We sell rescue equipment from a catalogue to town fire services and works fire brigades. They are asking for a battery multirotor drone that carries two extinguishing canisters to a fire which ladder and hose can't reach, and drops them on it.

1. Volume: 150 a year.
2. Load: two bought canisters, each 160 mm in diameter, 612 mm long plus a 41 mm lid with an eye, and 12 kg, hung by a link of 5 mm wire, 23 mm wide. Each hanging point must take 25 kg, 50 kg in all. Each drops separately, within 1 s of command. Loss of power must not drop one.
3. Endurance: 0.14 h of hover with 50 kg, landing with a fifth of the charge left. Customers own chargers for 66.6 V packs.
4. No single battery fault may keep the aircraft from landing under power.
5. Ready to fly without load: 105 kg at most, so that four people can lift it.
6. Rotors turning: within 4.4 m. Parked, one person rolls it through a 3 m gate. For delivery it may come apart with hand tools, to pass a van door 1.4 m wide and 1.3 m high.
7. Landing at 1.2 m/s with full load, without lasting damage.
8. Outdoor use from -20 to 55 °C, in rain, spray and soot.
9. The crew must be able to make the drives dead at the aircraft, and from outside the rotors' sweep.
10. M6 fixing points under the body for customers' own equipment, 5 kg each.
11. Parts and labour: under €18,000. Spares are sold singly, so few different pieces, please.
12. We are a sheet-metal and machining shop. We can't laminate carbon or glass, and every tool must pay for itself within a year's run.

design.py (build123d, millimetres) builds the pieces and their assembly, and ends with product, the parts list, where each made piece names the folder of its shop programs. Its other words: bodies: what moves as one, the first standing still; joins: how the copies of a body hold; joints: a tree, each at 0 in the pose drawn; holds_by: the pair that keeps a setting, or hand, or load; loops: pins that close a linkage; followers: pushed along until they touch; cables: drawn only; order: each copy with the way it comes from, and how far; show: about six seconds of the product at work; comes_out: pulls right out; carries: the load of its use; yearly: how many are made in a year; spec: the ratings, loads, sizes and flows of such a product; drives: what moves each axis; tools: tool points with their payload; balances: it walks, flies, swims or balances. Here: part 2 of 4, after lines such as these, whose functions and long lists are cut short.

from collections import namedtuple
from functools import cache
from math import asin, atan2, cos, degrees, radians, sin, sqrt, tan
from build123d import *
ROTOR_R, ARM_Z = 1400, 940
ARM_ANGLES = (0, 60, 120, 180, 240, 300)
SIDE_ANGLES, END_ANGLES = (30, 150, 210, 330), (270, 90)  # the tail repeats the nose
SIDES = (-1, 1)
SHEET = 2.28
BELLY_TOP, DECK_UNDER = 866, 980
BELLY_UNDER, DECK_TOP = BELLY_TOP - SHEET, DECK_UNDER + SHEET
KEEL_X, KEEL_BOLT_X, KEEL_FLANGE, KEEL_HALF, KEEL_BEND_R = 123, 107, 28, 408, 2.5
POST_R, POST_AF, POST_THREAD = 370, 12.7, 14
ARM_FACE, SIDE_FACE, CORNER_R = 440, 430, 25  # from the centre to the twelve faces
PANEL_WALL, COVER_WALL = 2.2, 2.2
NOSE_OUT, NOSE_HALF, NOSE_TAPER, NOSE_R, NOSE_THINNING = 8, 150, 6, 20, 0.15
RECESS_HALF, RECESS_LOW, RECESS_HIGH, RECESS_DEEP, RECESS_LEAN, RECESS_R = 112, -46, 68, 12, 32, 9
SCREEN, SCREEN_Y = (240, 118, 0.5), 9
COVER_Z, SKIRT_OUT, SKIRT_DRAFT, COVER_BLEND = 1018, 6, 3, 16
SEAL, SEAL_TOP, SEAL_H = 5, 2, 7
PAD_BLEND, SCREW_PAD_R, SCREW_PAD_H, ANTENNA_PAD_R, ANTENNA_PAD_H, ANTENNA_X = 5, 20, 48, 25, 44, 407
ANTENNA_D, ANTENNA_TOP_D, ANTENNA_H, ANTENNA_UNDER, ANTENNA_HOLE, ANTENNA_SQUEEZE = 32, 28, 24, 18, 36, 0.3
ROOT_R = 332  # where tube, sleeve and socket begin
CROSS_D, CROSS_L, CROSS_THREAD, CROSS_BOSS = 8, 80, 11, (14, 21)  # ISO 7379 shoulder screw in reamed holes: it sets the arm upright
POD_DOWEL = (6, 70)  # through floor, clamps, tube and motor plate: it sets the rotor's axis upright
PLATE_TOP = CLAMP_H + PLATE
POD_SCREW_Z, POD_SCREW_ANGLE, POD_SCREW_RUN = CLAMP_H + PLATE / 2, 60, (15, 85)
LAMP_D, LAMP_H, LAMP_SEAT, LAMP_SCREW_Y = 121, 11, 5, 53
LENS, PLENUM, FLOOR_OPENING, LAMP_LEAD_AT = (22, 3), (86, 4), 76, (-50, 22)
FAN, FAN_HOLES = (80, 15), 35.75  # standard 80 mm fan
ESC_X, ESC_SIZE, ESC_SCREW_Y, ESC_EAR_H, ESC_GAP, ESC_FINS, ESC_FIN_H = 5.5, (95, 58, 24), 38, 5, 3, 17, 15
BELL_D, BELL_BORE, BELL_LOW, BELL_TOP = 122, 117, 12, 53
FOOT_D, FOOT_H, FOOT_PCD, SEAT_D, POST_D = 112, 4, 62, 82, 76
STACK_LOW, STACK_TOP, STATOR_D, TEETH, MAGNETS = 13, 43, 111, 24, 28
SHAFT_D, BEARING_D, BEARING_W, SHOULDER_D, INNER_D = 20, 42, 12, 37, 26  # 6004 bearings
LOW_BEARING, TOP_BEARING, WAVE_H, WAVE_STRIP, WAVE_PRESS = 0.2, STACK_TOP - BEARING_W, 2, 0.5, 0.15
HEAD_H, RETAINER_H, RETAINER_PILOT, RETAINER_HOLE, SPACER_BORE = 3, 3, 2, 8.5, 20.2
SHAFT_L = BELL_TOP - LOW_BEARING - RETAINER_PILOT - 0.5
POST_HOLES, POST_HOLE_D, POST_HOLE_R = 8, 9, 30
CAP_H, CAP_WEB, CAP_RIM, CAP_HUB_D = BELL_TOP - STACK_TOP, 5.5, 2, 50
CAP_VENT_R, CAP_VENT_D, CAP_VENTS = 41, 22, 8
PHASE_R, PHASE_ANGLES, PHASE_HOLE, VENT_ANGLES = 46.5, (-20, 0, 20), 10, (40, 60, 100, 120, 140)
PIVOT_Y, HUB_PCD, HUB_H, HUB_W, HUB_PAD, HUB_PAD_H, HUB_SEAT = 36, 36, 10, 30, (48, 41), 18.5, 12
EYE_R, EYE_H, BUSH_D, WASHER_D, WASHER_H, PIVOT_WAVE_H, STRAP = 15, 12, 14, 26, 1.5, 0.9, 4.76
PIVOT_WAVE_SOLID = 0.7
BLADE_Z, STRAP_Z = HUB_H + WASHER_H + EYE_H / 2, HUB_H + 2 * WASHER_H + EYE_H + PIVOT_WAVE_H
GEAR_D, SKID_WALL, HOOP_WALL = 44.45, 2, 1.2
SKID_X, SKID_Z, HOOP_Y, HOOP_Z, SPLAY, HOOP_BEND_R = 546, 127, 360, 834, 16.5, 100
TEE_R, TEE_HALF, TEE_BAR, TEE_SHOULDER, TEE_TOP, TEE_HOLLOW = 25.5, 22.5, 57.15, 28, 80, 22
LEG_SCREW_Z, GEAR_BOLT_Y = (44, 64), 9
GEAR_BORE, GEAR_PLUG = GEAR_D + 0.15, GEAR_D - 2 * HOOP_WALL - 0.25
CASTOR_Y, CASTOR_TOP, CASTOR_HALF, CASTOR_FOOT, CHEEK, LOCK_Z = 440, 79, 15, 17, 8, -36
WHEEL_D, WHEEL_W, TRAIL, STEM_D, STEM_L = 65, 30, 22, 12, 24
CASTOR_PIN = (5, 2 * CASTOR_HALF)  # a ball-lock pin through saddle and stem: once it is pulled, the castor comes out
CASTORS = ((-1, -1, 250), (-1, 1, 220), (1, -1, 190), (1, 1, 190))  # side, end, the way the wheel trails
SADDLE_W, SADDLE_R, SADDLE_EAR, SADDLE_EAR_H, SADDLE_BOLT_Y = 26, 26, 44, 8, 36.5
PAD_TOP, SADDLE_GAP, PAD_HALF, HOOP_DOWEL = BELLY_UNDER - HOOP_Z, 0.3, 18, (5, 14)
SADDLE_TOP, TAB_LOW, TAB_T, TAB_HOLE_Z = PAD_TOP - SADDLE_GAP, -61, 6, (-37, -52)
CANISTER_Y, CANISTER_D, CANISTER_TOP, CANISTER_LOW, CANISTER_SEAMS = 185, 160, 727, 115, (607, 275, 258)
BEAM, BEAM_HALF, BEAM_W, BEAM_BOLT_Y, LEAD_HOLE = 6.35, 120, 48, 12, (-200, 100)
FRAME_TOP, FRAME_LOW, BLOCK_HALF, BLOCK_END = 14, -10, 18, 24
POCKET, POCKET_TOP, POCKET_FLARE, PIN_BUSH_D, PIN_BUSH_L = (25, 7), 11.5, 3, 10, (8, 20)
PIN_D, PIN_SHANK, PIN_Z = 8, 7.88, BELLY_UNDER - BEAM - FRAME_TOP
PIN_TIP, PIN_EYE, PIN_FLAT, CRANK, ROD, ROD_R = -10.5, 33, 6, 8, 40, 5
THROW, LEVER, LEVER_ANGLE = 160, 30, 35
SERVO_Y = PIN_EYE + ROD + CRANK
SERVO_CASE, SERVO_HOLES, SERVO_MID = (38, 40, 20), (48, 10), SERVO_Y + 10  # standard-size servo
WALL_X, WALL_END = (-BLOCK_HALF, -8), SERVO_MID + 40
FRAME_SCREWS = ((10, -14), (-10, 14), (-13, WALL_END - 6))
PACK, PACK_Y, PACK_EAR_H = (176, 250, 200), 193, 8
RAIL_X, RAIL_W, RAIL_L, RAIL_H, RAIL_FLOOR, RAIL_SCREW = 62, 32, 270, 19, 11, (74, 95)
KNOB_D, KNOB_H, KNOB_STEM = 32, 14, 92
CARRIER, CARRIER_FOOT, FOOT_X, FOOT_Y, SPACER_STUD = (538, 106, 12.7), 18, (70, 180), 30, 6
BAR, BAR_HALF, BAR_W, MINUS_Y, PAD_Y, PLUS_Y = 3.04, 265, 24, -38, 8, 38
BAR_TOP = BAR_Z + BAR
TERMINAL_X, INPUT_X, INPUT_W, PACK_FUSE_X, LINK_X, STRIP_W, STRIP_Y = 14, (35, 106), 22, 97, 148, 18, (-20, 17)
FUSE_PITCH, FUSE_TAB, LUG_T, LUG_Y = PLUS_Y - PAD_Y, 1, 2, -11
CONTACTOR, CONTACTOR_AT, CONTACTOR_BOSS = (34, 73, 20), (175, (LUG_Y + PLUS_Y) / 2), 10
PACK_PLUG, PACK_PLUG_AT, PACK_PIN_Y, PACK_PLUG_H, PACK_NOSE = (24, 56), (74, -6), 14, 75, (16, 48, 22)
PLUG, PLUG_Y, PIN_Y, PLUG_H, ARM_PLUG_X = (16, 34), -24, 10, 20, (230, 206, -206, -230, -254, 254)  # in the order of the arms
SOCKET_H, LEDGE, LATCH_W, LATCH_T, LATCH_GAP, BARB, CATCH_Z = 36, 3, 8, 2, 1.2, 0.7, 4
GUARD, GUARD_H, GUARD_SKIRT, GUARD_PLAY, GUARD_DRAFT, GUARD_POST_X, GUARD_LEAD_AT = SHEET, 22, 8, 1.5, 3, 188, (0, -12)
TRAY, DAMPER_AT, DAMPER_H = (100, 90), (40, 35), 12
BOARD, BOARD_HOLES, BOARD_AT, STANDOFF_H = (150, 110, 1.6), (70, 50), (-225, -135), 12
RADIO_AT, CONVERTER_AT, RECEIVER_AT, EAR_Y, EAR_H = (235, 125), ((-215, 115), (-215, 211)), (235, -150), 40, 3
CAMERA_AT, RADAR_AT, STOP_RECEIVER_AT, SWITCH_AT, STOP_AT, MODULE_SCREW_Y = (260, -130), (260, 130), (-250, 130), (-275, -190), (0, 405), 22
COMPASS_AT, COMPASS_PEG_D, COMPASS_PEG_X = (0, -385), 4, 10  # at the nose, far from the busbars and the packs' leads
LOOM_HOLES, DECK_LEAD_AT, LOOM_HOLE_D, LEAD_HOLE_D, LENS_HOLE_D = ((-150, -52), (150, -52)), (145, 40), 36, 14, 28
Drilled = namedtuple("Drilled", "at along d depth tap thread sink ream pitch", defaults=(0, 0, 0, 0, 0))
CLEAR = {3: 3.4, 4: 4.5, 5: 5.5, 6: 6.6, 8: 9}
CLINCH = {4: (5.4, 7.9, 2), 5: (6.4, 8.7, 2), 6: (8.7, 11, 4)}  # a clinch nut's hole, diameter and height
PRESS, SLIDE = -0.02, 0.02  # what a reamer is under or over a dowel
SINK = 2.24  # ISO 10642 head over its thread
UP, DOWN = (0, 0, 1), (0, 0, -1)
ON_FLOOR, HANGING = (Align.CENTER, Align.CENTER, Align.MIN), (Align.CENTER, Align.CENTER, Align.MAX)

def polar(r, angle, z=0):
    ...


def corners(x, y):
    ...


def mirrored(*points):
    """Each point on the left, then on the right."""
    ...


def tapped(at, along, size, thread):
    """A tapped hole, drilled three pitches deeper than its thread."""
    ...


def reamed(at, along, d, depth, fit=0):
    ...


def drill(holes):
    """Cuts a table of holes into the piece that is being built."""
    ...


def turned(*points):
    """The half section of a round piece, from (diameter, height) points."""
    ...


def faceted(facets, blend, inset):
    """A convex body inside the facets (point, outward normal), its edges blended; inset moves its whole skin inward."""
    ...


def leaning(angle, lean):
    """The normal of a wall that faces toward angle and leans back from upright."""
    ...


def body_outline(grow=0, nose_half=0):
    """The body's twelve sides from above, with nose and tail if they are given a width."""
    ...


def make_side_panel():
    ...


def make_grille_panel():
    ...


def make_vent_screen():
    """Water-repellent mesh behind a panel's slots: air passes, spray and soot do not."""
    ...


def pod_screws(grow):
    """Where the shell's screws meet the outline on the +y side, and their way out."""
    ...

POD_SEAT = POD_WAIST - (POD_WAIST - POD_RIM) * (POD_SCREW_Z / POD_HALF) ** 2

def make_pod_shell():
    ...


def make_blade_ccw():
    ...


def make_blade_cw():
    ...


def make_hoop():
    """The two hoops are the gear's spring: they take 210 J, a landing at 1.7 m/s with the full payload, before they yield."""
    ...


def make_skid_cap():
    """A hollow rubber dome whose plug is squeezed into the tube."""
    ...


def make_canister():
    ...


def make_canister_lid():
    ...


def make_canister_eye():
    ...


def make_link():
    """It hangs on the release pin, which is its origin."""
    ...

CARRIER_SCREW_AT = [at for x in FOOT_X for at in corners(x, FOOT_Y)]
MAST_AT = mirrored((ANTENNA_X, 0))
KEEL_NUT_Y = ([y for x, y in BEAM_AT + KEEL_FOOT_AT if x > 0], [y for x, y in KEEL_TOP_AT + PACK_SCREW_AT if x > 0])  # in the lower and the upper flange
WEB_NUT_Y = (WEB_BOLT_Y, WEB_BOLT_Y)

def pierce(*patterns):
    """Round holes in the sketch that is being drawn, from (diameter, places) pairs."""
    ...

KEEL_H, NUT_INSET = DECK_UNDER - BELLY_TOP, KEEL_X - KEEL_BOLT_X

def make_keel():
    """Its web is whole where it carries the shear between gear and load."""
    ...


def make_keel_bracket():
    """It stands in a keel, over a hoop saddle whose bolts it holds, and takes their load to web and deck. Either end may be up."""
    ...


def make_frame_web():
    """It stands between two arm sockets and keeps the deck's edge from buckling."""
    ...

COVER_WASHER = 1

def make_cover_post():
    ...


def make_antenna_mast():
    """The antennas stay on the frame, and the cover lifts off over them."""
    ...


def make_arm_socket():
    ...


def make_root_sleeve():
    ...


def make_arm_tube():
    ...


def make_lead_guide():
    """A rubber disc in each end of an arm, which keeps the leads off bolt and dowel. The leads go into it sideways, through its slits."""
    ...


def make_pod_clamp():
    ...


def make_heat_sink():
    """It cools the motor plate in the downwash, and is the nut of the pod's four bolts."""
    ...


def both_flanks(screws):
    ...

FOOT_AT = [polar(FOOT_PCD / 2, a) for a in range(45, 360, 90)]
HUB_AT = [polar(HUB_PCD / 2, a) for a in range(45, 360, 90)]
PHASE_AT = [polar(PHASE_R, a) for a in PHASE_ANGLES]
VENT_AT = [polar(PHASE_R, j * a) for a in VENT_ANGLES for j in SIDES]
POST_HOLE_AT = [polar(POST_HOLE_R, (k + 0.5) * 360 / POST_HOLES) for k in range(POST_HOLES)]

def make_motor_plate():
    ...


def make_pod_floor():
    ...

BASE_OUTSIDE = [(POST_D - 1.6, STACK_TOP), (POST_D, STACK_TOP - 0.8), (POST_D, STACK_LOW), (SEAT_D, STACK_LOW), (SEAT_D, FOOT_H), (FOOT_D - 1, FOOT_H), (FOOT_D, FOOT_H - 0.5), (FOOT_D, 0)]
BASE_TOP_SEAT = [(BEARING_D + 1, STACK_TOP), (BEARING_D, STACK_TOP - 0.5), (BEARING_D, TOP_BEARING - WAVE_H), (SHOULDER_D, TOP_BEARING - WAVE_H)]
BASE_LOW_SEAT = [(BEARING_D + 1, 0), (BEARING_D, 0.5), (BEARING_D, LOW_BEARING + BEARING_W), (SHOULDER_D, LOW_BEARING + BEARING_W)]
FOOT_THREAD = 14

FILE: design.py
def make_motor_base():
    with BuildPart() as base:
        revolve(turned(*BASE_OUTSIDE, *BASE_LOW_SEAT, *BASE_TOP_SEAT[::-1]))
        drill([*[tapped(at, UP, 6, FOOT_THREAD) for at in FOOT_AT], *[Drilled(at, UP, PHASE_HOLE, FOOT_H + 1) for at in PHASE_AT + VENT_AT],
               *[Drilled(at, UP, POST_HOLE_D, STACK_TOP + 1) for at in POST_HOLE_AT]])
    return base.part


CAP_BORE, CAP_SEAT_D = SHAFT_D + 0.03, SHAFT_D + 0.1  # the cap slides over the shaft's bearing seats and is pressed on under its head
CAP_FIT = BELL_BORE - 0.06  # room for glue
CAP_OUTSIDE = [(INNER_D, 0), (INNER_D, 1), (CAP_HUB_D - 4, 1), (CAP_HUB_D + 3, CAP_H - CAP_WEB), (CAP_FIT - 1, CAP_H - CAP_WEB), (CAP_FIT, CAP_H - CAP_WEB + 0.6),
               (CAP_FIT, CAP_H - CAP_RIM), (BELL_D, CAP_H - CAP_RIM), (BELL_D, CAP_H - 1), (BELL_D - 2, CAP_H)]
CAP_VENT_AT = [polar(CAP_VENT_R, (k + 0.5) * 360 / CAP_VENTS) for k in range(CAP_VENTS)]


def make_bell_cap():
    with BuildPart() as cap:
        revolve(turned(*CAP_OUTSIDE, (CAP_BORE + 1.2, CAP_H), (CAP_BORE, CAP_H - 0.6), (CAP_BORE, 0)))
        with Locations(*CAP_VENT_AT):
            Hole(CAP_VENT_D / 2)
        with Locations(*HUB_AT):
            Hole(5 / 2)
    return cap.part


SHAFT_PROFILE = [(SHAFT_D - 1, -SHAFT_L), (SHAFT_D, 0.9 - SHAFT_L), (SHAFT_D, 1 - CAP_H), (CAP_SEAT_D, 1 - CAP_H), (CAP_SEAT_D, 0), (INNER_D, 0), (INNER_D, HEAD_H - 0.5), (INNER_D - 1, HEAD_H)]
RETAINER_PROFILE = [(SHAFT_D - 1.1, RETAINER_PILOT), (SHAFT_D - 0.1, RETAINER_PILOT - 0.5), (SHAFT_D - 0.1, 0), (INNER_D, 0), (INNER_D, -RETAINER_H)]
SHAFT_THREAD, SPACER_H, BUSH_H, PIVOT_HOLE = 14, TOP_BEARING - LOW_BEARING - BEARING_W, STRAP_Z - HUB_H, 8.2


def make_motor_shaft():
    with BuildPart() as shaft:
        revolve(turned((0, -SHAFT_L), *SHAFT_PROFILE, (0, HEAD_H)))
        drill([tapped((0, 0, -SHAFT_L), UP, 8, SHAFT_THREAD)])
    return shaft.part


def make_shaft_retainer():
    with BuildPart() as retainer:
        revolve(turned(*RETAINER_PROFILE, (RETAINER_HOLE, -RETAINER_H), (RETAINER_HOLE, RETAINER_PILOT)))
    return retainer.part


def bushing(outside, bore, height, edge=0):
    with BuildPart() as ring:
        Cylinder(outside / 2, height, align=ON_FLOOR)
        if edge:
            chamfer(ring.edges().filter_by(GeomType.CIRCLE), edge)
        Hole(bore / 2)
    return ring.part


def wave_spring(outside, bore, gap, waves, solid):
    """It stands WAVE_PRESS higher at each side than the gap that it lies in."""
    strip = Pos((outside + bore) / 4, solid / 2 - WAVE_PRESS) * Rectangle((outside - bore) / 2, solid)
    rise = gap + 2 * WAVE_PRESS - solid
    sections = [Location((0, 0, rise * (1 - cos(radians(a))) / 2), (0, 0, a / waves)) * Plane.XZ.location * strip for a in range(0, 361, 30)]
    with BuildPart() as spring:
        wave = loft(sections, mode=Mode.PRIVATE)
        with PolarLocations(0, waves):
            add(wave)
    return spring.part


def make_bearing_spacer():
    return bushing(INNER_D, SPACER_BORE, SPACER_H, 0.3)


def make_blade_bush():
    """The pivot screw clamps it solid; a wave washer round it presses the friction washers onto the blade's eye.
    Under lift that washer goes solid, so that hub plate and strap hold the eye by its faces."""
    return bushing(BUSH_D, PIVOT_HOLE, BUSH_H, 0.5)


def make_stator():
    """Bought wound: a laminated stack with a coil on each tooth."""
    with BuildPart() as stator:
        with BuildSketch(Plane.XY.offset(STACK_LOW)):
            Circle(STATOR_D / 2)
            Circle(POST_D / 2 + 0.03, mode=Mode.SUBTRACT)
            with PolarLocations(STATOR_D / 2 - 5, TEETH, start_angle=180 / TEETH):
                Rectangle(14, 2, mode=Mode.SUBTRACT)
        extrude(amount=STACK_TOP - STACK_LOW)
        with Locations((0, 0, (STACK_LOW + STACK_TOP) / 2)):
            with PolarLocations(STATOR_D / 2 - 7.5, TEETH):
                Box(10, 8.6, STACK_TOP - STACK_LOW + 7)
    return stator.part


def make_magnet_ring():
    """Bought: the bell's steel ring with its magnets."""
    with BuildPart() as ring:
        with Locations((0, 0, BELL_LOW)):
            Cylinder(BELL_D / 2, BELL_TOP - CAP_RIM - BELL_LOW, align=ON_FLOOR)
        Cylinder(BELL_BORE / 2, 2 * BELL_TOP, mode=Mode.SUBTRACT)
        with Locations((0, 0, STACK_LOW)):
            with PolarLocations(STATOR_D / 2 + 2.1, MAGNETS):
                Box(3, 10.5, STACK_TOP - STACK_LOW, align=ON_FLOOR)
    return ring.part


# ---- Propeller hubs

HUB_PILOT, HUB_PILOT_H, HUB_COUNTERBORE = INNER_D + 0.1, HEAD_H + 0.5, 9.5


def make_hub_plate():
    """The raised pad in its middle stops the blades."""
    with BuildPart() as hub:
        with BuildSketch() as plan:
            SlotCenterToCenter(2 * PIVOT_Y, HUB_W, rotation=90)
            RectangleRounded(*HUB_PAD, 4)
            fillet([v for v in plan.vertices() if abs(abs(v.X) - HUB_W / 2) < 0.01 and abs(v.Y) < PIVOT_Y - 1], 4)
        extrude(amount=HUB_H)
        with BuildSketch():
            RectangleRounded(*HUB_PAD, 4)
        extrude(amount=HUB_PAD_H)
        Cylinder(HUB_PILOT / 2, HUB_PILOT_H, align=ON_FLOOR, mode=Mode.SUBTRACT)
        with Locations(*[at + Vector(0, 0, HUB_PAD_H) for at in HUB_AT]):
            CounterBoreHole(CLEAR[5] / 2, HUB_COUNTERBORE / 2, HUB_PAD_H - HUB_SEAT)
        with Locations(*[(0, j * PIVOT_Y) for j in SIDES]):
            Hole(8 / 2)
    return hub.part


def make_hub_strap():
    with BuildPart() as strap:
        with BuildSketch():
            SlotCenterToCenter(2 * PIVOT_Y, HUB_W, rotation=90)
            pierce((PIVOT_HOLE + 0.2, [(0, j * PIVOT_Y) for j in SIDES]))
        extrude(amount=STRAP)
    return strap.part


# ---- Fittings of the landing gear

TEE_PROFILE = [(GEAR_PLUG - 2, TEE_TOP), (GEAR_PLUG, TEE_TOP - 1.7), (GEAR_PLUG, TEE_SHOULDER), (GEAR_D + 0.5, TEE_SHOULDER), (TEE_BAR, TEE_SHOULDER - 14), (TEE_BAR, -TEE_R - 1)]
TEE_HOLLOW_DEEP = 42
TEE_HOLES = [*[Drilled((-TEE_R, j * GEAR_BOLT_Y, 0), (1, 0, 0), CLEAR[5], 2 * TEE_R + 1) for j in SIDES],
             *[tapped((0, -GEAR_PLUG / 2, z), (0, 1, 0), 5, 16) for z in LEG_SCREW_Z]]


def tee_flanks():
    with BuildSketch() as shape:
        Circle(TEE_R)
        Rectangle(2 * TEE_R, TEE_TOP + 10, align=(Align.CENTER, Align.MIN))
        Circle(GEAR_BORE / 2, mode=Mode.SUBTRACT)
    return shape.sketch


def make_leg_tee():
    """A ring round the skid, along y, with a plug that goes up into the leg."""
    with BuildPart() as tee:
        revolve(turned((0, TEE_TOP), *TEE_PROFILE, (0, -TEE_R - 1)))
        extrude(Plane.XZ * tee_flanks(), amount=TEE_HALF, both=True, mode=Mode.INTERSECT)
        drill([Drilled((0, 0, TEE_TOP), DOWN, TEE_HOLLOW, TEE_HOLLOW_DEEP), *TEE_HOLES])
    return tee.part


CASTOR_LOW, CHEEK_X = CASTOR_TOP - SKID_Z, GEAR_D / 2 + 4
CASTOR_HOLES = [*[Drilled((-CHEEK_X, j * GEAR_BOLT_Y, 0), (1, 0, 0), CLEAR[5], 2 * CHEEK_X + 1) for j in SIDES],
                Drilled((0, 0, CASTOR_LOW), UP, STEM_D - 0.2, 30, sink=STEM_D + 1, ream=STEM_D),
                reamed((0, -CASTOR_HALF, LOCK_Z), (0, 1, 0), CASTOR_PIN[0], 2 * CASTOR_HALF + 1)]


def cradle(radius):
    """The open seat of a tube."""
    with BuildSketch() as seat:
        Circle(radius)
        Rectangle(2 * radius, 2 * radius, align=(Align.CENTER, Align.MIN))
    return seat.sketch


def make_castor_saddle():
    with BuildPart() as saddle:
        with BuildSketch(Plane.XZ) as shape:
            half = [(CHEEK_X, CHEEK), (CHEEK_X, -16), (CASTOR_FOOT, -34), (CASTOR_FOOT, CASTOR_LOW)]
            Polygon(*half[::-1], *[(-x, z) for x, z in half], align=None)
            fillet([v for v in shape.vertices() if CASTOR_LOW + 1 < v.Y < 0], 10)
            add(cradle(GEAR_BORE / 2), mode=Mode.SUBTRACT)
        extrude(amount=CASTOR_HALF, both=True)
        drill(CASTOR_HOLES)
    return saddle.part


SADDLE_HOLES = [*[Drilled((0, j * SADDLE_BOLT_Y, SADDLE_TOP), DOWN, CLEAR[6], SADDLE_EAR_H + 0.5) for j in SIDES],
                *[Drilled((0, -TAB_T / 2, z), (0, 1, 0), CLEAR[6], TAB_T + 1) for z in TAB_HOLE_Z]]


def make_hoop_saddle():
    """Its ears stand off the belly, so its bolts clamp the hoop in the pad; the tab under it takes other payloads."""
    with BuildPart() as saddle:
        with BuildSketch(Plane.YZ) as shape:
            Circle(SADDLE_R)
            Rectangle(2 * SADDLE_R, SADDLE_TOP, align=(Align.CENTER, Align.MIN))
            with Locations((0, SADDLE_TOP)):
                Rectangle(2 * SADDLE_EAR, SADDLE_EAR_H, align=(Align.CENTER, Align.MAX))
            Rectangle(TAB_T, -TAB_LOW, align=(Align.CENTER, Align.MAX))
            fillet([v for v in shape.vertices() if TAB_LOW + 1 < v.Y < SADDLE_TOP - 1 and abs(v.Y) > 1 and abs(v.X) < SADDLE_EAR - 1], 5)
            add(cradle(GEAR_D / 2 + 0.02), mode=Mode.SUBTRACT)
        extrude(amount=SADDLE_W / 2, both=True)
        drill(SADDLE_HOLES)
    return saddle.part


PAD_HOLES = [reamed((0, 0, PAD_TOP), DOWN, HOOP_DOWEL[0], PAD_TOP - GEAR_D / 2 + 2, PRESS)]


def pad_section():
    with BuildSketch() as shape:
        with Locations((0, PAD_TOP)):
            Rectangle(2 * PAD_HALF, PAD_TOP - 15, align=(Align.CENTER, Align.MAX))
        Circle(GEAR_D / 2 + 0.02, mode=Mode.SUBTRACT)
    return shape.sketch


def make_saddle_pad():
    """The hoop's seat, under a keel. Its dowel stands in belly and hoop, and keeps the gear from sliding sideways."""
    with BuildPart() as pad:
        extrude(Plane.YZ * pad_section(), amount=SADDLE_W / 2, both=True)
        drill(PAD_HOLES)
    return pad.part


def make_castor_stem():
    shank = STEM_D - 0.05
    with BuildPart() as stem:
        revolve(turned((0, CASTOR_TOP + STEM_L), (STEM_D - 1.5, CASTOR_TOP + STEM_L), (shank, CASTOR_TOP + STEM_L - 1), (shank, CASTOR_TOP),
                       (34, CASTOR_TOP), (40, CASTOR_TOP - 3), (40, CASTOR_TOP - 5), (12, CASTOR_TOP - 5), (12, CASTOR_TOP - 10.5), (22, CASTOR_TOP - 10.5), (22, CASTOR_TOP - 12.5), (0, CASTOR_TOP - 12.5)))
        drill([Drilled((0, -STEM_D / 2, SKID_Z + LOCK_Z), (0, 1, 0), CASTOR_PIN[0] + 0.6, STEM_D + 1)])
    return stem.part


def make_castor_fork():
    """The wheel trails toward +x, under the brake's pedal."""
    axle, crown, inside = (TRAIL, WHEEL_D / 2), CASTOR_TOP - 5.05, WHEEL_W / 2 + 1.5
    with BuildPart() as fork:
        with BuildSketch(Plane.XZ) as cheek:
            Polygon((-20, crown), (-20, crown - 12), (TRAIL - 6, axle[1] - 10), (TRAIL + 11, axle[1] - 10), (TRAIL + 13, crown), align=None)
            fillet(cheek.vertices(), 4)
        extrude(amount=inside + 2.5, both=True)
        with Locations((0, 0, crown - 5.4)):
            Box(120, 2 * inside, 80, align=HANGING, mode=Mode.SUBTRACT)
        Cylinder(6.05, 2 * CASTOR_TOP + 2, mode=Mode.SUBTRACT)
        with BuildSketch(Plane.XZ):
            Polygon((TRAIL + 6, crown - 1), (TRAIL + 6, crown - 4), (TRAIL + 26, crown - 8), (TRAIL + 42, crown - 17), (TRAIL + 43, crown - 14), (TRAIL + 27, crown - 5), align=None)
        extrude(amount=12, both=True)
        with Locations(Plane.XZ * Pos(*axle)):
            Cylinder(3.95, 2 * inside + 2)
            with Locations(*[(0, 0, j * (inside + 4)) for j in SIDES]):
                Cylinder(6, 4)
    return fork.part


def make_wheel():
    with BuildPart() as wheel:
        Cylinder(WHEEL_D / 2, WHEEL_W)
        fillet(wheel.edges().filter_by(GeomType.CIRCLE), 7)
        for j in SIDES:
            revolve(turned((20, j * WHEEL_W / 2), (24, j * (WHEEL_W / 2 - 4)), (42, j * (WHEEL_W / 2 - 4)), (46, j * WHEEL_W / 2)), mode=Mode.SUBTRACT)
        Cylinder(8, WHEEL_W + 2.6)
        Hole(4)
    return wheel.part


# ---- Releases

BEAM_HOLES = [Drilled((x, y, BEAM), DOWN, CLEAR[5], BEAM + 1, sink=5 * SINK) for x, y in FRAME_SCREWS]
SERVO_SCREW_AT = [(SERVO_MID + y, z) for y, z in corners(SERVO_HOLES[0] / 2, SERVO_HOLES[1] / 2)]
FRAME_HOLES = [reamed((0, BLOCK_END, 0), (0, -1, 0), PIN_BUSH_D, BLOCK_END + POCKET[1] / 2 + PIN_BUSH_L[0] + 1),
               Drilled((0, -BLOCK_END, 0), (0, 1, 0), 7, 17, tap=8, thread=14, pitch=1),
               *[tapped((WALL_X[0], y, z), (1, 0, 0), 3, 11) for y, z in SERVO_SCREW_AT]]
FRAME_THREAD, SERVO_NOTCH = 11, (SERVO_CASE[1] + 0.6, SERVO_CASE[2] / 2 + 0.3)
TAB_H, HORN_T, ROD_PLAY, SWITCH_L = 2.5, 4, 0.15, 25


def payload_beam_blank():
    with BuildSketch() as blank:
        Rectangle(2 * BEAM_HALF, BEAM_W)
        with Locations((sum(WALL_X) / 2, 0)):
            Rectangle(24, WALL_END + 5, align=(Align.CENTER, Align.MIN))
        fillet(blank.vertices(), 6)
        with Locations(*[(i * (BEAM_HALF / 2 + 2), 0) for i in SIDES]):
            SlotOverall(60, 18, mode=Mode.SUBTRACT)
        pierce((CLEAR[6], corners(KEEL_BOLT_X, BEAM_BOLT_Y)))
    return blank.sketch


def make_payload_beam():
    with BuildPart() as beam:
        extrude(payload_beam_blank(), amount=BEAM, dir=UP)
        drill(BEAM_HOLES)
    return beam.part


def make_release_frame():
    """A block with a flared pocket that centres the link between the pin's two bushes, and a notched wall for the servo."""
    with BuildPart() as frame:
        with BuildSketch(Plane.XY.offset(FRAME_LOW)) as plan:
            Polygon((-BLOCK_HALF, -BLOCK_END), (BLOCK_HALF, -BLOCK_END), (BLOCK_HALF, BLOCK_END), (WALL_X[1], BLOCK_END), (WALL_X[1], WALL_END), (WALL_X[0], WALL_END), align=None)
            fillet([v for v in plan.vertices() if v.Y < WALL_END], 5)
        extrude(amount=FRAME_TOP - FRAME_LOW)
        with BuildSketch(Plane.XY.offset(FRAME_LOW)):
            SlotOverall(*POCKET)
        extrude(amount=POCKET_TOP - FRAME_LOW, mode=Mode.SUBTRACT)
        chamfer(frame.faces().sort_by(Axis.Z)[0].inner_wires()[0].edges(), POCKET_FLARE)
        with Locations((0, SERVO_MID, SERVO_NOTCH[1])):
            Box(2 * BLOCK_HALF + 2, SERVO_NOTCH[0], 30, align=HANGING, mode=Mode.SUBTRACT)
        drill([*FRAME_HOLES, *[tapped((x, y, FRAME_TOP), DOWN, 5, FRAME_THREAD) for x, y in FRAME_SCREWS]])
    return frame.part


PIN_END = PIN_EYE + PIN_FLAT
PIN_PROFILE = [(PIN_SHANK - 2, PIN_TIP), (PIN_SHANK, PIN_TIP + 1.7), (PIN_SHANK, PIN_END)]


def make_release_pin():
    with BuildPart() as pin:
        revolve(turned((0, PIN_TIP), *PIN_PROFILE, (0, PIN_END)))
        with Locations((PIN_D / 2, 0, PIN_END)):
            Box(PIN_D, PIN_D, 4 * PIN_FLAT, mode=Mode.SUBTRACT)
        with Locations(Plane.YZ * Pos(0, PIN_EYE)):
            Hole(3 / 2)
    return pin.part


ROD_HOLES = [Drilled((x, 0, SHEET), DOWN, 3.8, SHEET + 3, ream=4) for x in (0, ROD)]


def make_release_rod():
    with BuildPart() as rod:
        with BuildSketch():
            SlotCenterPoint((ROD / 2, 0), (0, 0), 2 * ROD_R)
        extrude(amount=SHEET)
        drill(ROD_HOLES)
    return rod.part


def make_servo_case():
    with BuildPart() as case:
        with Locations((WALL_X[1] - SERVO_CASE[0] / 2, SERVO_MID, 0)):
            Box(*SERVO_CASE)
        with Locations((WALL_X[0] - TAB_H / 2, SERVO_MID, 0)):
            Box(TAB_H, SERVO_HOLES[0] + 7, SERVO_CASE[2] - 2)
        drill([Drilled((WALL_X[1], SERVO_Y, 0), (-1, 0, 0), 6.1, 9), *[Drilled((WALL_X[0], y, z), (-1, 0, 0), CLEAR[3], TAB_H + 1) for y, z in SERVO_SCREW_AT]])
    return case.part


def make_servo_horn():
    """Its long arm is a thumb lever, by which a canister is hung or taken off while the aircraft is dead.
    Under 25 kg, with a dry link (friction 0.6) and the pin in its bushes (0.15), the short arm needs 1.7 N m."""
    with BuildPart() as horn:
        with BuildSketch(Plane.YZ):
            SlotCenterPoint((SERVO_Y - CRANK / 2, 0), (SERVO_Y, 0), 9)
            SlotCenterPoint(Vector(SERVO_Y, 0) + polar(LEVER / 2, 180 + LEVER_ANGLE), (SERVO_Y, 0), 8)
            pierce((3, [(SERVO_Y - CRANK, 0)]))
        extrude(amount=-HORN_T)
        with BuildSketch(Plane.YZ):
            with Locations((SERVO_Y, 0)):
                Circle(3)
        extrude(amount=WALL_X[1] - 8)
    return horn.part


# ---- Supply

def make_pack_rail():
    """It guides the foot of a pack; the pack's side lies toward -x."""
    with BuildPart() as rail:
        with BuildSketch():
            with Locations((RAIL_X + RAIL_W / 2, 0)):
                Rectangle(RAIL_W, RAIL_L)
        extrude(amount=RAIL_H)
        with BuildSketch(Plane.XY.offset(RAIL_FLOOR)):
            RectangleRounded(PACK[0] + 1, PACK[1] + 1, 7)
        extrude(amount=RAIL_H, mode=Mode.SUBTRACT)
        with Locations(*[(RAIL_SCREW[0], j * RAIL_SCREW[1]) for j in SIDES]):
            Hole(4 / 2)
    return rail.part


PACK_Z = BELLY_TOP + RAIL_FLOOR + 0.5


def make_pack():
    with BuildPart() as pack:
        with BuildSketch():
            RectangleRounded(*PACK[:2], 8)
        extrude(amount=PACK[2])
        chamfer(pack.edges().group_by(Axis.Z)[-1], 4)
        chamfer(pack.edges().group_by(Axis.Z)[0], 2)
        with BuildSketch(Plane.XY.offset(DECK_TOP - PACK_Z)):
            RectangleRounded(2 * KEEL_BOLT_X + 26, 50, 10)
            pierce((CLEAR[6] + 0.4, [(i * KEEL_BOLT_X, 0) for i in SIDES]))
        extrude(amount=PACK_EAR_H)
        with Locations((0, 0, PACK[2])):
            Box(90, 120, 36, align=HANGING, mode=Mode.SUBTRACT)
            Box(22, 124, 12, align=HANGING)
    return pack.part


# The power unit. On each side: pack socket > input bar > pack fuse > link bar > contactor > plus bar > arm fuse > fuse pad > arm socket;
# and input bar > converter fuse > converter terminal. Fuses and lugs are screwed into clinch nuts, so no contact is clamped through plastic.
STRIP_MID, PIN_HOLE, TAP_AT, STRIP_SCREW_Y, INPUT_SCREW_X = sum(STRIP_Y) / 2, 6.2, (0, MINUS_Y), -12, 54.5
PACK_PIN_AT, ARM_PIN_AT = mirrored((PACK_PLUG_AT[0], PACK_PLUG_AT[1] - PACK_PIN_Y)), [(x, PLUG_Y - PIN_Y) for x in ARM_PLUG_X]
MINUS_SCREW_AT, PLUS_SCREW_AT, GUARD_POST_AT = mirrored((30, MINUS_Y), (135, MINUS_Y)), mirrored((30, PLUS_Y), (242, PLUS_Y)), mirrored((GUARD_POST_X, MINUS_Y))
BAR_SCREW_AT = MINUS_SCREW_AT + PLUS_SCREW_AT + mirrored((INPUT_SCREW_X, PAD_Y), (TERMINAL_X, STRIP_SCREW_Y))
FUSE_NUT_AT = [(x, y) for y in (PAD_Y, PLUS_Y) for x in ARM_PLUG_X] + mirrored((TERMINAL_X, PAD_Y), (TERMINAL_X + FUSE_PITCH, PAD_Y)) + [TAP_AT]
LUG_NUT_AT = mirrored((PACK_FUSE_X, PAD_Y), (LINK_X, PAD_Y), (LINK_X, LUG_Y), (LINK_X, PLUS_Y))
CARRIER_HOLES = [*[tapped((x, y, CARRIER[2]), DOWN, 4, 8.2) for x, y in BAR_SCREW_AT + GUARD_POST_AT], *[tapped((x, y, 0), UP, 4, SPACER_STUD + 1.2) for x, y in CARRIER_SCREW_AT],
                 *[Drilled((x, y, CARRIER[2]), DOWN, d, 6) for d, places in ((10, FUSE_NUT_AT), (12, LUG_NUT_AT)) for x, y in places]]


def make_busbar_carrier():
    """The floor of the power unit; no hole goes through it."""
    with BuildPart() as carrier:
        Box(*CARRIER, align=ON_FLOOR)
        drill(CARRIER_HOLES)
    return carrier.part


def make_minus_bar():
    with BuildPart() as bar:
        with BuildSketch() as blank:
            with Locations((0, MINUS_Y)):
                Rectangle(2 * BAR_HALF, BAR_W)
            with Locations(*PACK_PIN_AT):
                Rectangle(BAR_W, 20)
            fillet(blank.vertices(), 2)
            pierce((CLEAR[4], MINUS_SCREW_AT + GUARD_POST_AT), (CLINCH[5][0], [TAP_AT]), (PIN_HOLE, PACK_PIN_AT + ARM_PIN_AT))
        extrude(amount=BAR)
    return bar.part


def make_plus_bar():
    with BuildPart() as bar:
        with BuildSketch():
            with Locations((0, PLUS_Y)):
                RectangleRounded(2 * BAR_HALF, BAR_W, 2)
            pierce((CLEAR[4], PLUS_SCREW_AT), (CLINCH[5][0], [(x, PLUS_Y) for x in ARM_PLUG_X]), (CLINCH[6][0], mirrored((LINK_X, PLUS_Y))))
        extrude(amount=BAR)
    return bar.part


def make_input_bar():
    """From a pack's socket to its two fuses; it lies along x, about its middle line."""
    with BuildPart() as bar:
        with BuildSketch():
            with Locations((sum(INPUT_X) / 2, 0)):
                RectangleRounded(INPUT_X[1] - INPUT_X[0], INPUT_W, 2)
            pierce((CLINCH[5][0], [(TERMINAL_X + FUSE_PITCH, 0)]), (CLEAR[4], [(INPUT_SCREW_X, 0)]), (PIN_HOLE, [(PACK_PLUG_AT[0], 0)]), (CLINCH[6][0], [(PACK_FUSE_X, 0)]))
        extrude(amount=BAR)
    return bar.part


def strip(*holes):
    """A short bar across the carrier's middle lane, with holes (diameter, y)."""
    with BuildPart() as bar:
        with BuildSketch():
            with Locations((0, STRIP_MID)):
                RectangleRounded(STRIP_W, STRIP_Y[1] - STRIP_Y[0], 2)
            pierce(*[(d, [(0, y)]) for d, y in holes])
        extrude(amount=BAR)
    return bar.part


def make_link_bar():
    return strip((CLINCH[6][0], PAD_Y), (CLINCH[6][0], LUG_Y))


def make_fuse_pad():
    return strip((CLINCH[5][0], PAD_Y), (PIN_HOLE, PLUG_Y + PIN_Y))


def make_converter_terminal():
    return strip((CLINCH[5][0], PAD_Y), (CLEAR[4], STRIP_SCREW_Y))


def hood(inset):
    """The busbar guard as a solid, from the underside of its top."""
    low = -GUARD_H - BAR - GUARD_SKIRT
    walls = [(polar(CARRIER[a // 90 % 2] / 2 + GUARD_PLAY + GUARD, a, low), leaning(a, GUARD_DRAFT)) for a in range(0, 360, 90)]
    return faceted([*walls, ((0, 0, GUARD), UP), ((0, 0, low - 20), DOWN)], GUARD + 3, inset)


def guard_windows():
    with BuildSketch() as windows:
        for size, places in ((PLUG, [(x, PLUG_Y) for x in ARM_PLUG_X]), (PACK_PLUG, mirrored(PACK_PLUG_AT))):
            with Locations(*places):
                RectangleRounded(size[0] + 1, size[1] + 1, 3.5)
    return windows.sketch


GUARD_HOLES = [Drilled((x, y, GUARD), DOWN, d, GUARD + 2) for d, places in ((CLEAR[4], GUARD_POST_AT), (CONTACTOR_BOSS + 1, mirrored(CONTACTOR_AT)), (LEAD_HOLE_D, [GUARD_LEAD_AT])) for x, y in places]


def make_busbar_guard():
    """A hood that reaches down round the carrier and lies on the sockets' ledges: drips run off, and no finger or dropped screw gets in."""
    with BuildPart() as guard:
        add(hood(0))
        add(hood(GUARD), mode=Mode.SUBTRACT)
        split(bisect_by=Plane.XY.offset(-GUARD_H - BAR - GUARD_SKIRT))
        extrude(guard_windows(), amount=2 * GUARD, both=True, mode=Mode.SUBTRACT)
        drill(GUARD_HOLES)
    return guard.part


def socket_body(size, pin_y):
    """A solder socket with a ledge for the guard, and a notch at each end for its plug's latches."""
    with BuildPart() as socket:
        for grow, height in ((2 * LEDGE, GUARD_H), (0, SOCKET_H)):
            with BuildSketch():
                RectangleRounded(size[0] + grow, size[1] + grow, 3)
            extrude(amount=height)
        with Locations(*[(0, j * pin_y) for j in SIDES]):
            Cylinder(3, BAR, align=HANGING)
        with Locations(*[(0, j * size[1] / 2, SOCKET_H - CATCH_Z) for j in SIDES]):
            Box(LATCH_W + 0.6, 2 * BARB + 0.4, 5, align=HANGING, mode=Mode.SUBTRACT)
    return socket.part


def plug_body(size, height, pivot, lever):
    """A plug's grip, with a rocking latch at each end: pressed at the top, it lets go."""
    near, far, catch = size[1] / 2 + LATCH_GAP, size[1] / 2 + LATCH_GAP + LATCH_T, -CATCH_Z - 0.05
    latch = [(size[1] / 2 - BARB, catch), (near, catch), (near, pivot - 1), (size[1] / 2 - 1, pivot - 1), (size[1] / 2 - 1, pivot + 1), (near, pivot + 1), (near, lever), (far, lever),
             (far, catch - 4), (near, catch - 4)]
    with BuildPart() as plug:
        with BuildSketch():
            RectangleRounded(*size, 3)
        extrude(amount=height)
        chamfer(plug.edges().group_by(Axis.Z)[-1], 1)
        with BuildSketch(Plane.YZ):
            for j in SIDES:
                Polygon(*[(j * y, z) for y, z in latch][::-j], align=None)
        extrude(amount=LATCH_W / 2, both=True)
    return plug.part


def make_power_socket():
    """For an arm: the live side, so its contacts are sunk."""
    with BuildPart() as socket:
        add(socket_body(PLUG, PIN_Y))
        with Locations(*[(0, j * PIN_Y, SOCKET_H) for j in SIDES]):
            Cylinder(3.5, 19, align=HANGING, mode=Mode.SUBTRACT)
        with Locations((4, 0, SOCKET_H)):
            Box(4.4, 6.4, 7, align=HANGING, mode=Mode.SUBTRACT)
    return socket.part


def make_arm_plug():
    """Two sprung pins, and a key off the middle. Its leads leave at one end, and it passes through an arm's tube."""
    with BuildPart() as plug:
        add(plug_body(PLUG, PLUG_H, 7, 10))
        with Locations(*[(0, j * PIN_Y) for j in SIDES]):
            Cylinder(3.5, 18, align=HANGING)
        with Locations((4, 0)):
            Box(4, 6, 6, align=HANGING)
    return plug.part


def make_pack_socket():
    """For a pack: two pins and a key stand in a shroud."""
    with BuildPart() as socket:
        add(socket_body(PACK_PLUG, PACK_PIN_Y))
        with Locations((0, 0, SOCKET_H)):
            Box(*PACK_NOSE, align=HANGING, mode=Mode.SUBTRACT)
        with Locations((0, 0, SOCKET_H - PACK_NOSE[2])):
            with Locations(*[(0, j * PACK_PIN_Y) for j in SIDES]):
                Cylinder(5, PACK_NOSE[2] - 4, align=ON_FLOOR)
            with Locations((PACK_NOSE[0] / 2, 0)):
                Box(6, 4, PACK_NOSE[2], align=ON_FLOOR)
    return socket.part


def make_pack_plug():
    """The live side: its contacts lie deep in the nose, out of a finger's reach. The deck guides its grip."""
    with BuildPart() as plug:
        add(plug_body(PACK_PLUG, PACK_PLUG_H, 32, PACK_PLUG_H - 4))
        Box(*[size - 0.4 for size in PACK_NOSE], align=HANGING)
        with Locations(*[(0, j * PACK_PIN_Y, -2) for j in SIDES]):
            Cylinder(5, PACK_NOSE[2], align=HANGING, mode=Mode.SUBTRACT)
        with Locations((PACK_NOSE[0] / 2, 0)):
            Box(6.4, 4.4, PACK_NOSE[2], align=HANGING, mode=Mode.SUBTRACT)
    return plug.part


def bolt_down_fuse(pitch, screw_d, tab):
    """It lies along x, from one bolt to the other."""
    with BuildPart() as fuse:
        with BuildSketch():
            with Locations((pitch / 2, 0)):
                RectangleRounded(pitch + 2.2 * screw_d, 2.5 * screw_d, 2)
            pierce((CLEAR[screw_d], [(0, 0), (pitch, 0)]))
        extrude(amount=tab)
        with Locations((pitch / 2, 0)):
            Box(0.55 * pitch, 2.5 * screw_d, 1.6 * screw_d, align=ON_FLOOR)
    return fuse.part


def make_contactor():
    """Its lugs lie toward -x; the control lead leaves by the boss."""
    lugs = [(LINK_X - CONTACTOR_AT[0], y - CONTACTOR_AT[1]) for y in (LUG_Y, PLUS_Y)]
    with BuildPart() as case:
        with BuildSketch():
            with Locations(*[(x + 4, y) for x, y in lugs]):
                RectangleRounded(24, 16, 2)
            pierce((CLEAR[6], lugs))
        extrude(amount=LUG_T)
        Box(*CONTACTOR, align=ON_FLOOR)
        Cylinder(CONTACTOR_BOSS / 2 + LEDGE, GUARD_H, align=ON_FLOOR)
        Cylinder(CONTACTOR_BOSS / 2, GUARD_H + 8, align=ON_FLOOR)
    return case.part


def spacer(height):
    """A hexagon spacer M4, tapped at z = 0 and with a stud at its far end."""
    with BuildPart() as body:
        with BuildSketch():
            RegularPolygon(7 / 2, 6, major_radius=False)
        extrude(amount=height)
        Cylinder(2, height + SPACER_STUD, align=ON_FLOOR)
        Cylinder(2, 12, align=ON_FLOOR, mode=Mode.SUBTRACT)
    return body.part


# ---- Electronics

def make_controller_tray():
    with BuildPart() as tray:
        with BuildSketch():
            RectangleRounded(*TRAY, 8)
            pierce((8, corners(*DAMPER_AT)))
        extrude(amount=SHEET)
    return tray.part


def make_damper():
    """A rubber ball with a neck and a lip at each end; it stands on the deck."""
    half = [(9, -SHEET - 2), (10, -SHEET), (8, -SHEET), (8, 0), (12, 0), (14, DAMPER_H / 3)]
    with BuildPart() as damper:
        revolve(turned((4, -SHEET - 2), *half, *[(d, DAMPER_H - z) for d, z in half[::-1]], (4, DAMPER_H + SHEET + 2)))
    return damper.part


def grommet(hole, wall=SHEET, squeeze=0):
    """One that seals is drawn as moulded: it reaches by squeeze into the wall and into what passes through it."""
    bore, waist = hole - 4 - 2 * squeeze, hole + 2 * squeeze
    with BuildPart() as ring:
        revolve(turned((bore, -1.5), (hole + 2, -1.5), (hole + 3, squeeze), (waist, squeeze), (waist, wall - squeeze), (hole + 3, wall - squeeze), (hole + 2, wall + 1.5), (bore, wall + 1.5)))
    return ring.part


def make_hub_board():
    with BuildPart() as board:
        with BuildSketch():
            RectangleRounded(*BOARD[:2], 3)
            pierce((3.2, corners(*BOARD_HOLES)))
        extrude(amount=BOARD[2])
    return board.part


MODULE_THREAD = 8
CONTROLLER, RADIO, CONVERTER, RECEIVER, CAMERA, RADAR = (76, 52, 18), (90, 66, 26), (100, 62, 28), (60, 56, 16), (44, 56, 40), (56, 56, 20)
COMPASS = (30, 30, 12)


def module(size, ears=False, fan=0, fins=0, lens=0):
    """The case of a bought unit, standing on z = 0."""
    with BuildPart() as case:
        with BuildSketch():
            RectangleRounded(*size[:2], 4)
        extrude(amount=size[2])
        with Locations((0, 0, size[2])):
            if fan:
                Cylinder(fan / 2, 6, align=HANGING, mode=Mode.SUBTRACT)
                Cylinder(fan / 6, 6, align=HANGING)
                Box(fan, 3, 6, align=HANGING)
                Box(3, fan, 6, align=HANGING)
            if fins:
                with GridLocations(0, size[1] / (fins + 1), 1, fins):
                    Box(size[0], 4, 8, align=HANGING, mode=Mode.SUBTRACT)
        if lens:
            Cylinder(lens / 2, SHEET + 1, align=HANGING)
            drill([tapped((0, j * MODULE_SCREW_Y, 0), UP, 4, MODULE_THREAD) for j in SIDES])
        if ears:
            with BuildSketch():
                SlotCenterToCenter(2 * EAR_Y, 14, rotation=90)
                pierce((CLEAR[4], [(0, j * EAR_Y) for j in SIDES]))
            extrude(amount=EAR_H)
    return case.part

def make_compass():
    """Bought; it is taped down, and two pegs in the deck point it along the aircraft."""
    with BuildPart() as compass:
        add(module(COMPASS))
        with Locations(*mirrored((COMPASS_PEG_X, 0))):
            Cylinder(COMPASS_PEG_D / 2, SHEET, align=HANGING)
        chamfer(compass.edges().group_by(Axis.Z)[0], 0.5)
    return compass.part


def make_motor_controller():
    """Potted, with fins toward the fan; it hangs on two ears, with an air gap to the motor's warm plate."""
    with BuildPart() as case:
        with BuildSketch():
            with Locations(*[(0, j * (ESC_SCREW_Y - 3)) for j in SIDES]):
                SlotOverall(18, 10, rotation=90)
            pierce((CLEAR[4], [(0, j * ESC_SCREW_Y) for j in SIDES]))
        extrude(amount=-ESC_EAR_H)
        with BuildSketch(Plane.XY.offset(-ESC_GAP)):
            RectangleRounded(*ESC_SIZE[:2], 4)
        extrude(amount=-ESC_SIZE[2])
        with Locations((0, 0, -ESC_GAP - ESC_SIZE[2])):
            with GridLocations(0, (ESC_SIZE[1] - 2) / (ESC_FINS - 1), 1, ESC_FINS):
                Box(ESC_SIZE[0] - 8, 1.2, ESC_FIN_H, align=HANGING)
    return case.part


def make_pod_fan():
    with BuildPart() as fan:
        with BuildSketch():
            RectangleRounded(FAN[0], FAN[0], 5)
            pierce((FLOOR_OPENING, [(0, 0)]), (CLEAR[4], corners(FAN_HOLES, FAN_HOLES)))
            Circle(15)
        extrude(amount=FAN[1])
        for turn in (0, 90):
            Box(FAN[0], 3, 2, rotation=(0, 0, turn), align=ON_FLOOR)
    return fan.part


def make_lamp():
    """The four windows round its lens are the pod's air inlet and drain."""
    with BuildPart() as lamp:
        Cylinder(LAMP_D / 2, LAMP_H, align=HANGING)
        fillet(lamp.edges().sort_by(Axis.Z)[0], 2)
        Cylinder(PLENUM[0] / 2, PLENUM[1], align=HANGING, mode=Mode.SUBTRACT)
        with BuildSketch():
            with PolarLocations(30, 4, start_angle=45):
                SlotOverall(24, 18)
        extrude(amount=-LAMP_H, mode=Mode.SUBTRACT)
        with Locations((0, 0, -LAMP_H)):
            Cylinder(LENS[0] / 2, LENS[1], align=ON_FLOOR, mode=Mode.SUBTRACT)
        with Locations(*below([(0, j * LAMP_SCREW_Y) for j in SIDES], -LAMP_H)):
            CounterBoreHole(CLEAR[4] / 2, 4, LAMP_H - LAMP_SEAT)
    return lamp.part


def make_lamp_lens():
    with BuildPart() as lens:
        Cylinder(LENS[0] / 2, LENS[1], align=ON_FLOOR)
    return lens.part


ANTENNA_STUD = 10


def make_antenna():
    """From the cover's pad; its lead leaves at the side, under the cover."""
    with BuildPart() as antenna:
        revolve(turned((0, ANTENNA_H), (ANTENNA_TOP_D, ANTENNA_H), (ANTENNA_D, 0), (ANTENNA_D, -ANTENNA_UNDER), (6, -ANTENNA_UNDER), (6, -ANTENNA_UNDER - ANTENNA_STUD), (0, -ANTENNA_UNDER - ANTENNA_STUD)))
        fillet(antenna.edges().sort_by(Axis.Z)[-1], 4)
    return antenna.part


def make_cover_seal():
    """A foam wedge round the panels' upper edge, at its free thickness. The cover's skirt slides down its slope and squeezes only its foot, by three tenths."""
    with BuildPart() as seal:
        loft([body_outline(SEAL, NOSE_HALF - 1), Pos(0, 0, SEAL_H) * body_outline(SEAL_TOP, NOSE_HALF - 1)])
        extrude(body_outline(0, NOSE_HALF - 1), amount=SEAL_H, dir=UP, mode=Mode.SUBTRACT)
    return seal.part


def make_cover_screw():
    """Its ring folds flat on the head; raised, it turns the screw and lifts the cover."""
    with BuildPart() as body:
        revolve(turned((0, -14), (5, -14), (6, -13.5), (6, 0), (20, 0), (20, 1.5), (9, 1.5), (9, 4.5), (0, 4.5)))
        with Locations((0, 0, 2.6)):
            Torus(8.5, 1.25)
            Box(17, 2.4, 2.4)
    return body.part


def make_pack_screw():
    """Its star grip stands above the pack, free all round."""
    with BuildPart() as knob:
        with BuildSketch(Plane.XY.offset(KNOB_STEM)):
            Circle(KNOB_D / 2)
            with PolarLocations(KNOB_D / 2 + 2, 6):
                Circle(5, mode=Mode.SUBTRACT)
        extrude(amount=KNOB_H)
        revolve(turned((0, -20), (5, -20), (6, -19.5), (6, 0), (14, 0), (14, 3), (9, 3), (9, KNOB_STEM), (0, KNOB_STEM)))
    return knob.part


# ---- Standard parts

def key_socket(across, top, deep):
    with BuildSketch(Plane.XY.offset(top)) as hexagon:
        RegularPolygon(across / 2, 6, major_radius=False)
    extrude(hexagon.sketch, amount=-deep, mode=Mode.SUBTRACT)


@cache
def screw(standard, d, length):
    """ISO 4762 cap screw, ISO 7380 button head or ISO 10642 countersunk screw."""
    tip = [(0, -length), (0.8 * d, -length), (d, 0.1 * d - length)]
    if standard == 4762:
        across, key = {3: (5.5, 2.5), 4: (7, 3), 5: (8.5, 4), 6: (10, 5)}[d]
        head = [(d, 0), (across, 0), (across, 0.9 * d), (across - d / 6, d)]
    elif standard == 7380:
        across, key = {3: (5.7, 2), 4: (7.6, 2.5), 5: (9.5, 3), 6: (10.5, 4), 8: (14, 5)}[d]
        head = [(d, 0), (across, 0), (across, 0.08 * d), (0.88 * across, 0.25 * d), (0.7 * across, 0.43 * d), (0.47 * across, 0.55 * d)]
    else:
        head, key = [(d, -(SINK - 1) * d / 2), (SINK * d, 0)], {3: 2, 5: 3, 6: 4}[d]
    with BuildPart() as body:
        revolve(turned(*tip, *head, (0, head[-1][1])))
        key_socket(key, head[-1][1], 0.4 * d)
    return body.part


def nut(d, across, height, collar=0):
    with BuildPart() as body:
        with BuildSketch():
            RegularPolygon(across / 2, 6, major_radius=False)
        extrude(amount=height)
        if collar:
            Cylinder(across / 2 - 0.3, height + collar, align=ON_FLOOR)
        Hole(d / 2)
    return body.part


def dowel(d, length):
    return round_part((0, 0), (0.8 * d, 0), (d, 0.1 * d), (d, length - 0.1 * d), (0.8 * d, length), (0, length))


def shoulder_screw(d, length, thread, thread_length, head, key):
    """About the underside of its head (diameter, height)."""
    with BuildPart() as body:
        revolve(turned((0, -length - thread_length), (thread, -length - thread_length), (thread, -length), (d - 0.04, -length), (d - 0.04, 0), (head[0], 0), head, (0, head[1])))
        key_socket(key, head[1], 0.6 * head[1])
    return body.part


def round_part(*points):
    with BuildPart() as body:
        revolve(turned(*points))
    return body.part


@cache
def clinch_nut(d):
    hole, across, height = CLINCH[d]
    return round_part((d, -0.9), (hole, -0.9), (hole, 0), (across, 0), (across, height), (d, height))


# ---- Places

def facing(at, way):
    """A place whose z points the given way: for a screw, toward its head."""
    return Plane(at, z_dir=way).location


def above(points, z):
    return [Pos(*tuple(p)[:2], z) for p in points]


def below(points, z):
    return [place * Rot(180, 0, 0) for place in above(points, z)]


def each(units, *places):
    """The given places on each of several like units, unit by unit."""
    return [unit * place for unit in units for place in places]


ROOTS = [Location((0, 0, ARM_Z), (0, 0, a)) * Pos(ROOT_R, 0, 0) for a in ARM_ANGLES]
PODS = each(ROOTS, Pos(ROTOR_R - ROOT_R, 0, 0))
MOTORS = each(PODS, Pos(0, 0, PLATE_TOP))
HUBS = each(MOTORS, Pos(0, 0, BELL_TOP))
PIVOTS = each(HUBS, *[Pos(0, j * PIVOT_Y, 0) for j in SIDES])
FOLDED, HALVES, ALONG_ARM = Pos(0, 0, BLADE_Z) * Rot(0, 0, 180), (Rot(0, 0, 0), Rot(180, 0, 0)), Rot(0, 90, 0)
POD_SCREWS = [facing(at + Vector(0, 0, j * POD_SCREW_Z), out) for at, out in both_flanks(pod_screws(POD_SEAT)) for j in SIDES]
PANELS = [Plane(polar(SIDE_FACE, a, ARM_Z), polar(1, a + 90), polar(1, a)).location for a in (*SIDE_ANGLES, *END_ANGLES)]
KEELS = [Rot(0, 0, turn) * Pos(KEEL_X, 0, BELLY_TOP + KEEL_H / 2) for turn in (0, 180)]
WEBS = [Rot(0, 0, a) * Pos(POST_R + NUT_INSET, 0, BELLY_TOP + KEEL_H / 2) for a in SIDE_ANGLES]
BRACKETS = each(KEELS, *[Pos(0, j * HOOP_Y, 0) for j in SIDES])
KEEL_NUTS, WEB_NUTS = [[Pos(-NUT_INSET, y, way * (KEEL_H / 2 - SHEET)) * half for way, half, places in zip(SIDES, HALVES, nuts) for y in places] for nuts in (KEEL_NUT_Y, WEB_NUT_Y)]
SKIDS = [Pos(i * SKID_X, 0, SKID_Z) for i in SIDES]
TEES = [Location((i * SKID_X, j * HOOP_Y, SKID_Z), (0, -i * SPLAY, 0)) for i in SIDES for j in SIDES]
CASTOR_SADDLES = [Pos(i * SKID_X, j * CASTOR_Y, SKID_Z) for i, j, _ in CASTORS]
SWIVELS = [Location((i * SKID_X, j * CASTOR_Y, 0), (0, 0, trail)) for i, j, trail in CASTORS]
AXLES = each(SWIVELS, Pos(TRAIL, 0, WHEEL_D / 2) * Rot(90, 0, 0))
HOOP_SADDLES = above(corners(KEEL_BOLT_X, HOOP_Y), HOOP_Z)
RELEASES = [Location((0, j * CANISTER_Y, PIN_Z), (0, 0, 90 + 90 * j)) for j in SIDES]
CANISTERS = above([(0, j * CANISTER_Y) for j in SIDES], CANISTER_TOP)
PACKS = above([(0, j * PACK_Y) for j in SIDES], PACK_Z)
ANTENNAS = above(MAST_AT, COVER_Z + ANTENNA_PAD_H)
SCREENS = [at * Pos(0, SCREEN_Y, (NOSE_OUT - RECESS_DEEP) * (k > 3) - PANEL_WALL - SCREEN[2]) for k, at in enumerate(PANELS)]
LEFT_RIGHT, GUARD_Z = (Rot(0, 0, 180), Rot(0, 0, 0)), BAR_TOP + GUARD_H
TRAY_Z, EAST, WEST = DECK_TOP + DAMPER_H, (1, 0, 0), (-1, 0, 0)


def cross_bolts(half, way):
    return [facing((way[0] * half, j * GEAR_BOLT_Y, 0), way) for j in SIDES]


if __name__ == "__main__":
    socket, sleeve, tube, clamp, sink, shell = make_arm_socket(), make_root_sleeve(), make_arm_tube(), make_pod_clamp(), make_heat_sink(), make_pod_shell()
    motor_plate, pod_floor, esc, lamp, lens = make_motor_plate(), make_pod_floor(), make_motor_controller(), make_lamp(), make_lamp_lens()
    base, stator, magnets, cap, shaft = make_motor_base(), make_stator(), make_magnet_ring(), make_bell_cap(), make_motor_shaft()
    retainer, distance_ring, hub, strap, bush = make_shaft_retainer(), make_bearing_spacer(), make_hub_plate(), make_hub_strap(), make_blade_bush()
    blade_ccw, blade_cw, side_panel, grille_panel = make_blade_ccw(), make_blade_cw(), make_side_panel(), make_grille_panel()
    keel, web, post, mast, rail, pack = make_keel(), make_frame_web(), make_cover_post(), make_antenna_mast(), make_pack_rail(), make_pack()
    hoop, tee, skid_cap, hoop_saddle, pad, castor_saddle = make_hoop(), make_leg_tee(), make_skid_cap(), make_hoop_saddle(), make_saddle_pad(), make_castor_saddle()
    stem, fork, wheel = make_castor_stem(), make_castor_fork(), make_wheel()
    beam, release_frame, pin, rod, servo, horn = make_payload_beam(), make_release_frame(), make_release_pin(), make_release_rod(), make_servo_case(), make_servo_horn()
    canister, lid, eye, link = make_canister(), make_canister_lid(), make_canister_eye(), make_link()
    rod_screw, cross_bolt = shoulder_screw(4, SHEET + 2 * ROD_PLAY, 3, HORN_T, (7, 2.5), 2), shoulder_screw(CROSS_D, CROSS_L, 6, CROSS_THREAD, (13, 5.5), 4)
    short_bush, long_bush = [bushing(PIN_BUSH_D, PIN_D, length, 0.3) for length in PIN_BUSH_L]
    input_bar, link_bar, fuse_pad, terminal, contactor = make_input_bar(), make_link_bar(), make_fuse_pad(), make_converter_terminal(), make_contactor()
    power_socket, arm_plug, pack_socket, pack_plug = make_power_socket(), make_arm_plug(), make_pack_socket(), make_pack_plug()
    arm_fuse, converter_fuse, pack_fuse = bolt_down_fuse(FUSE_PITCH, 5, FUSE_TAB), bolt_down_fuse(FUSE_PITCH, 5, FUSE_TAB), bolt_down_fuse(LINK_X - PACK_FUSE_X, 6, LUG_T)
    carrier_foot, guard_post, converter = spacer(CARRIER_FOOT), spacer(GUARD_H), module(CONVERTER, ears=True, fins=6)
    damper, antenna, guide, fan, screen = make_damper(), make_antenna(), make_lead_guide(), make_pod_fan(), make_vent_screen()
    inner_ring, outer_ring = bushing(27, SHAFT_D, BEARING_W), bushing(BEARING_D, 27.1, BEARING_W, 0.3)
    wave_washer, friction_washer = wave_spring(BEARING_D - 0.4, 35, WAVE_H, 4, WAVE_STRIP), bushing(WASHER_D, BUSH_D + 0.2, WASHER_H)
    pivot_spring, pod_dowel, hoop_dowel = wave_spring(WASHER_D - 1, BUSH_D + 1, PIVOT_WAVE_H, 3, PIVOT_WAVE_SOLID), dowel(*POD_DOWEL), dowel(*HOOP_DOWEL)
    pack_screw, cover_screw, bracket = make_pack_screw(), make_cover_screw(), make_keel_bracket()
    pin_d, grip = CASTOR_PIN[0] - 0.05, -CASTOR_PIN[1] - 0.05
    castor_pin = round_part((0, grip - 6), (pin_d - 1.5, grip - 6), (pin_d, grip - 5.2), (pin_d, grip - 2), (CASTOR_PIN[0] + 0.5, grip - 1.5), (CASTOR_PIN[0] + 0.5, grip), (pin_d, grip),
                            (pin_d, 0), (10, 0), (10, 2), (7, 2), (7, 6), (12, 6), (12, 10), (0, 10))
    safety_switch = round_part((0, -20), (12, -20), (12, 0), (15, 0), (15, 1.5), (9, 1.5), (9, 3), (0, 3))
    stop_button = round_part((0, -28), (16, -28), (16, 0), (20, 0), (20, 4), (14, 4), (14, 10), (30, 10), (30, 15), (22, 19), (0, 20))
    radio_antenna = round_part((0, -12), (12, -12), (12, 0), (34, 0), (32, 14), (26, 18), (0, 18))
    stud, cover_washer, antenna_seal = round_part((0, -20), (6, -20), (6, 0), (0, 0)), bushing(12, 5.96, COVER_WASHER), grommet(ANTENNA_HOLE, COVER_WALL, ANTENNA_SQUEEZE)
    pin_switch = round_part((0, 0), (8, 0), (8, SWITCH_L), (0, SWITCH_L))
    lock_nut, bulkhead_nut, switch_nut, standoff = nut(5, 8, 4.7, 1.5), nut(12, 18, 6), nut(8, 13, 4), bushing(4.2, 3, STANDOFF_H)
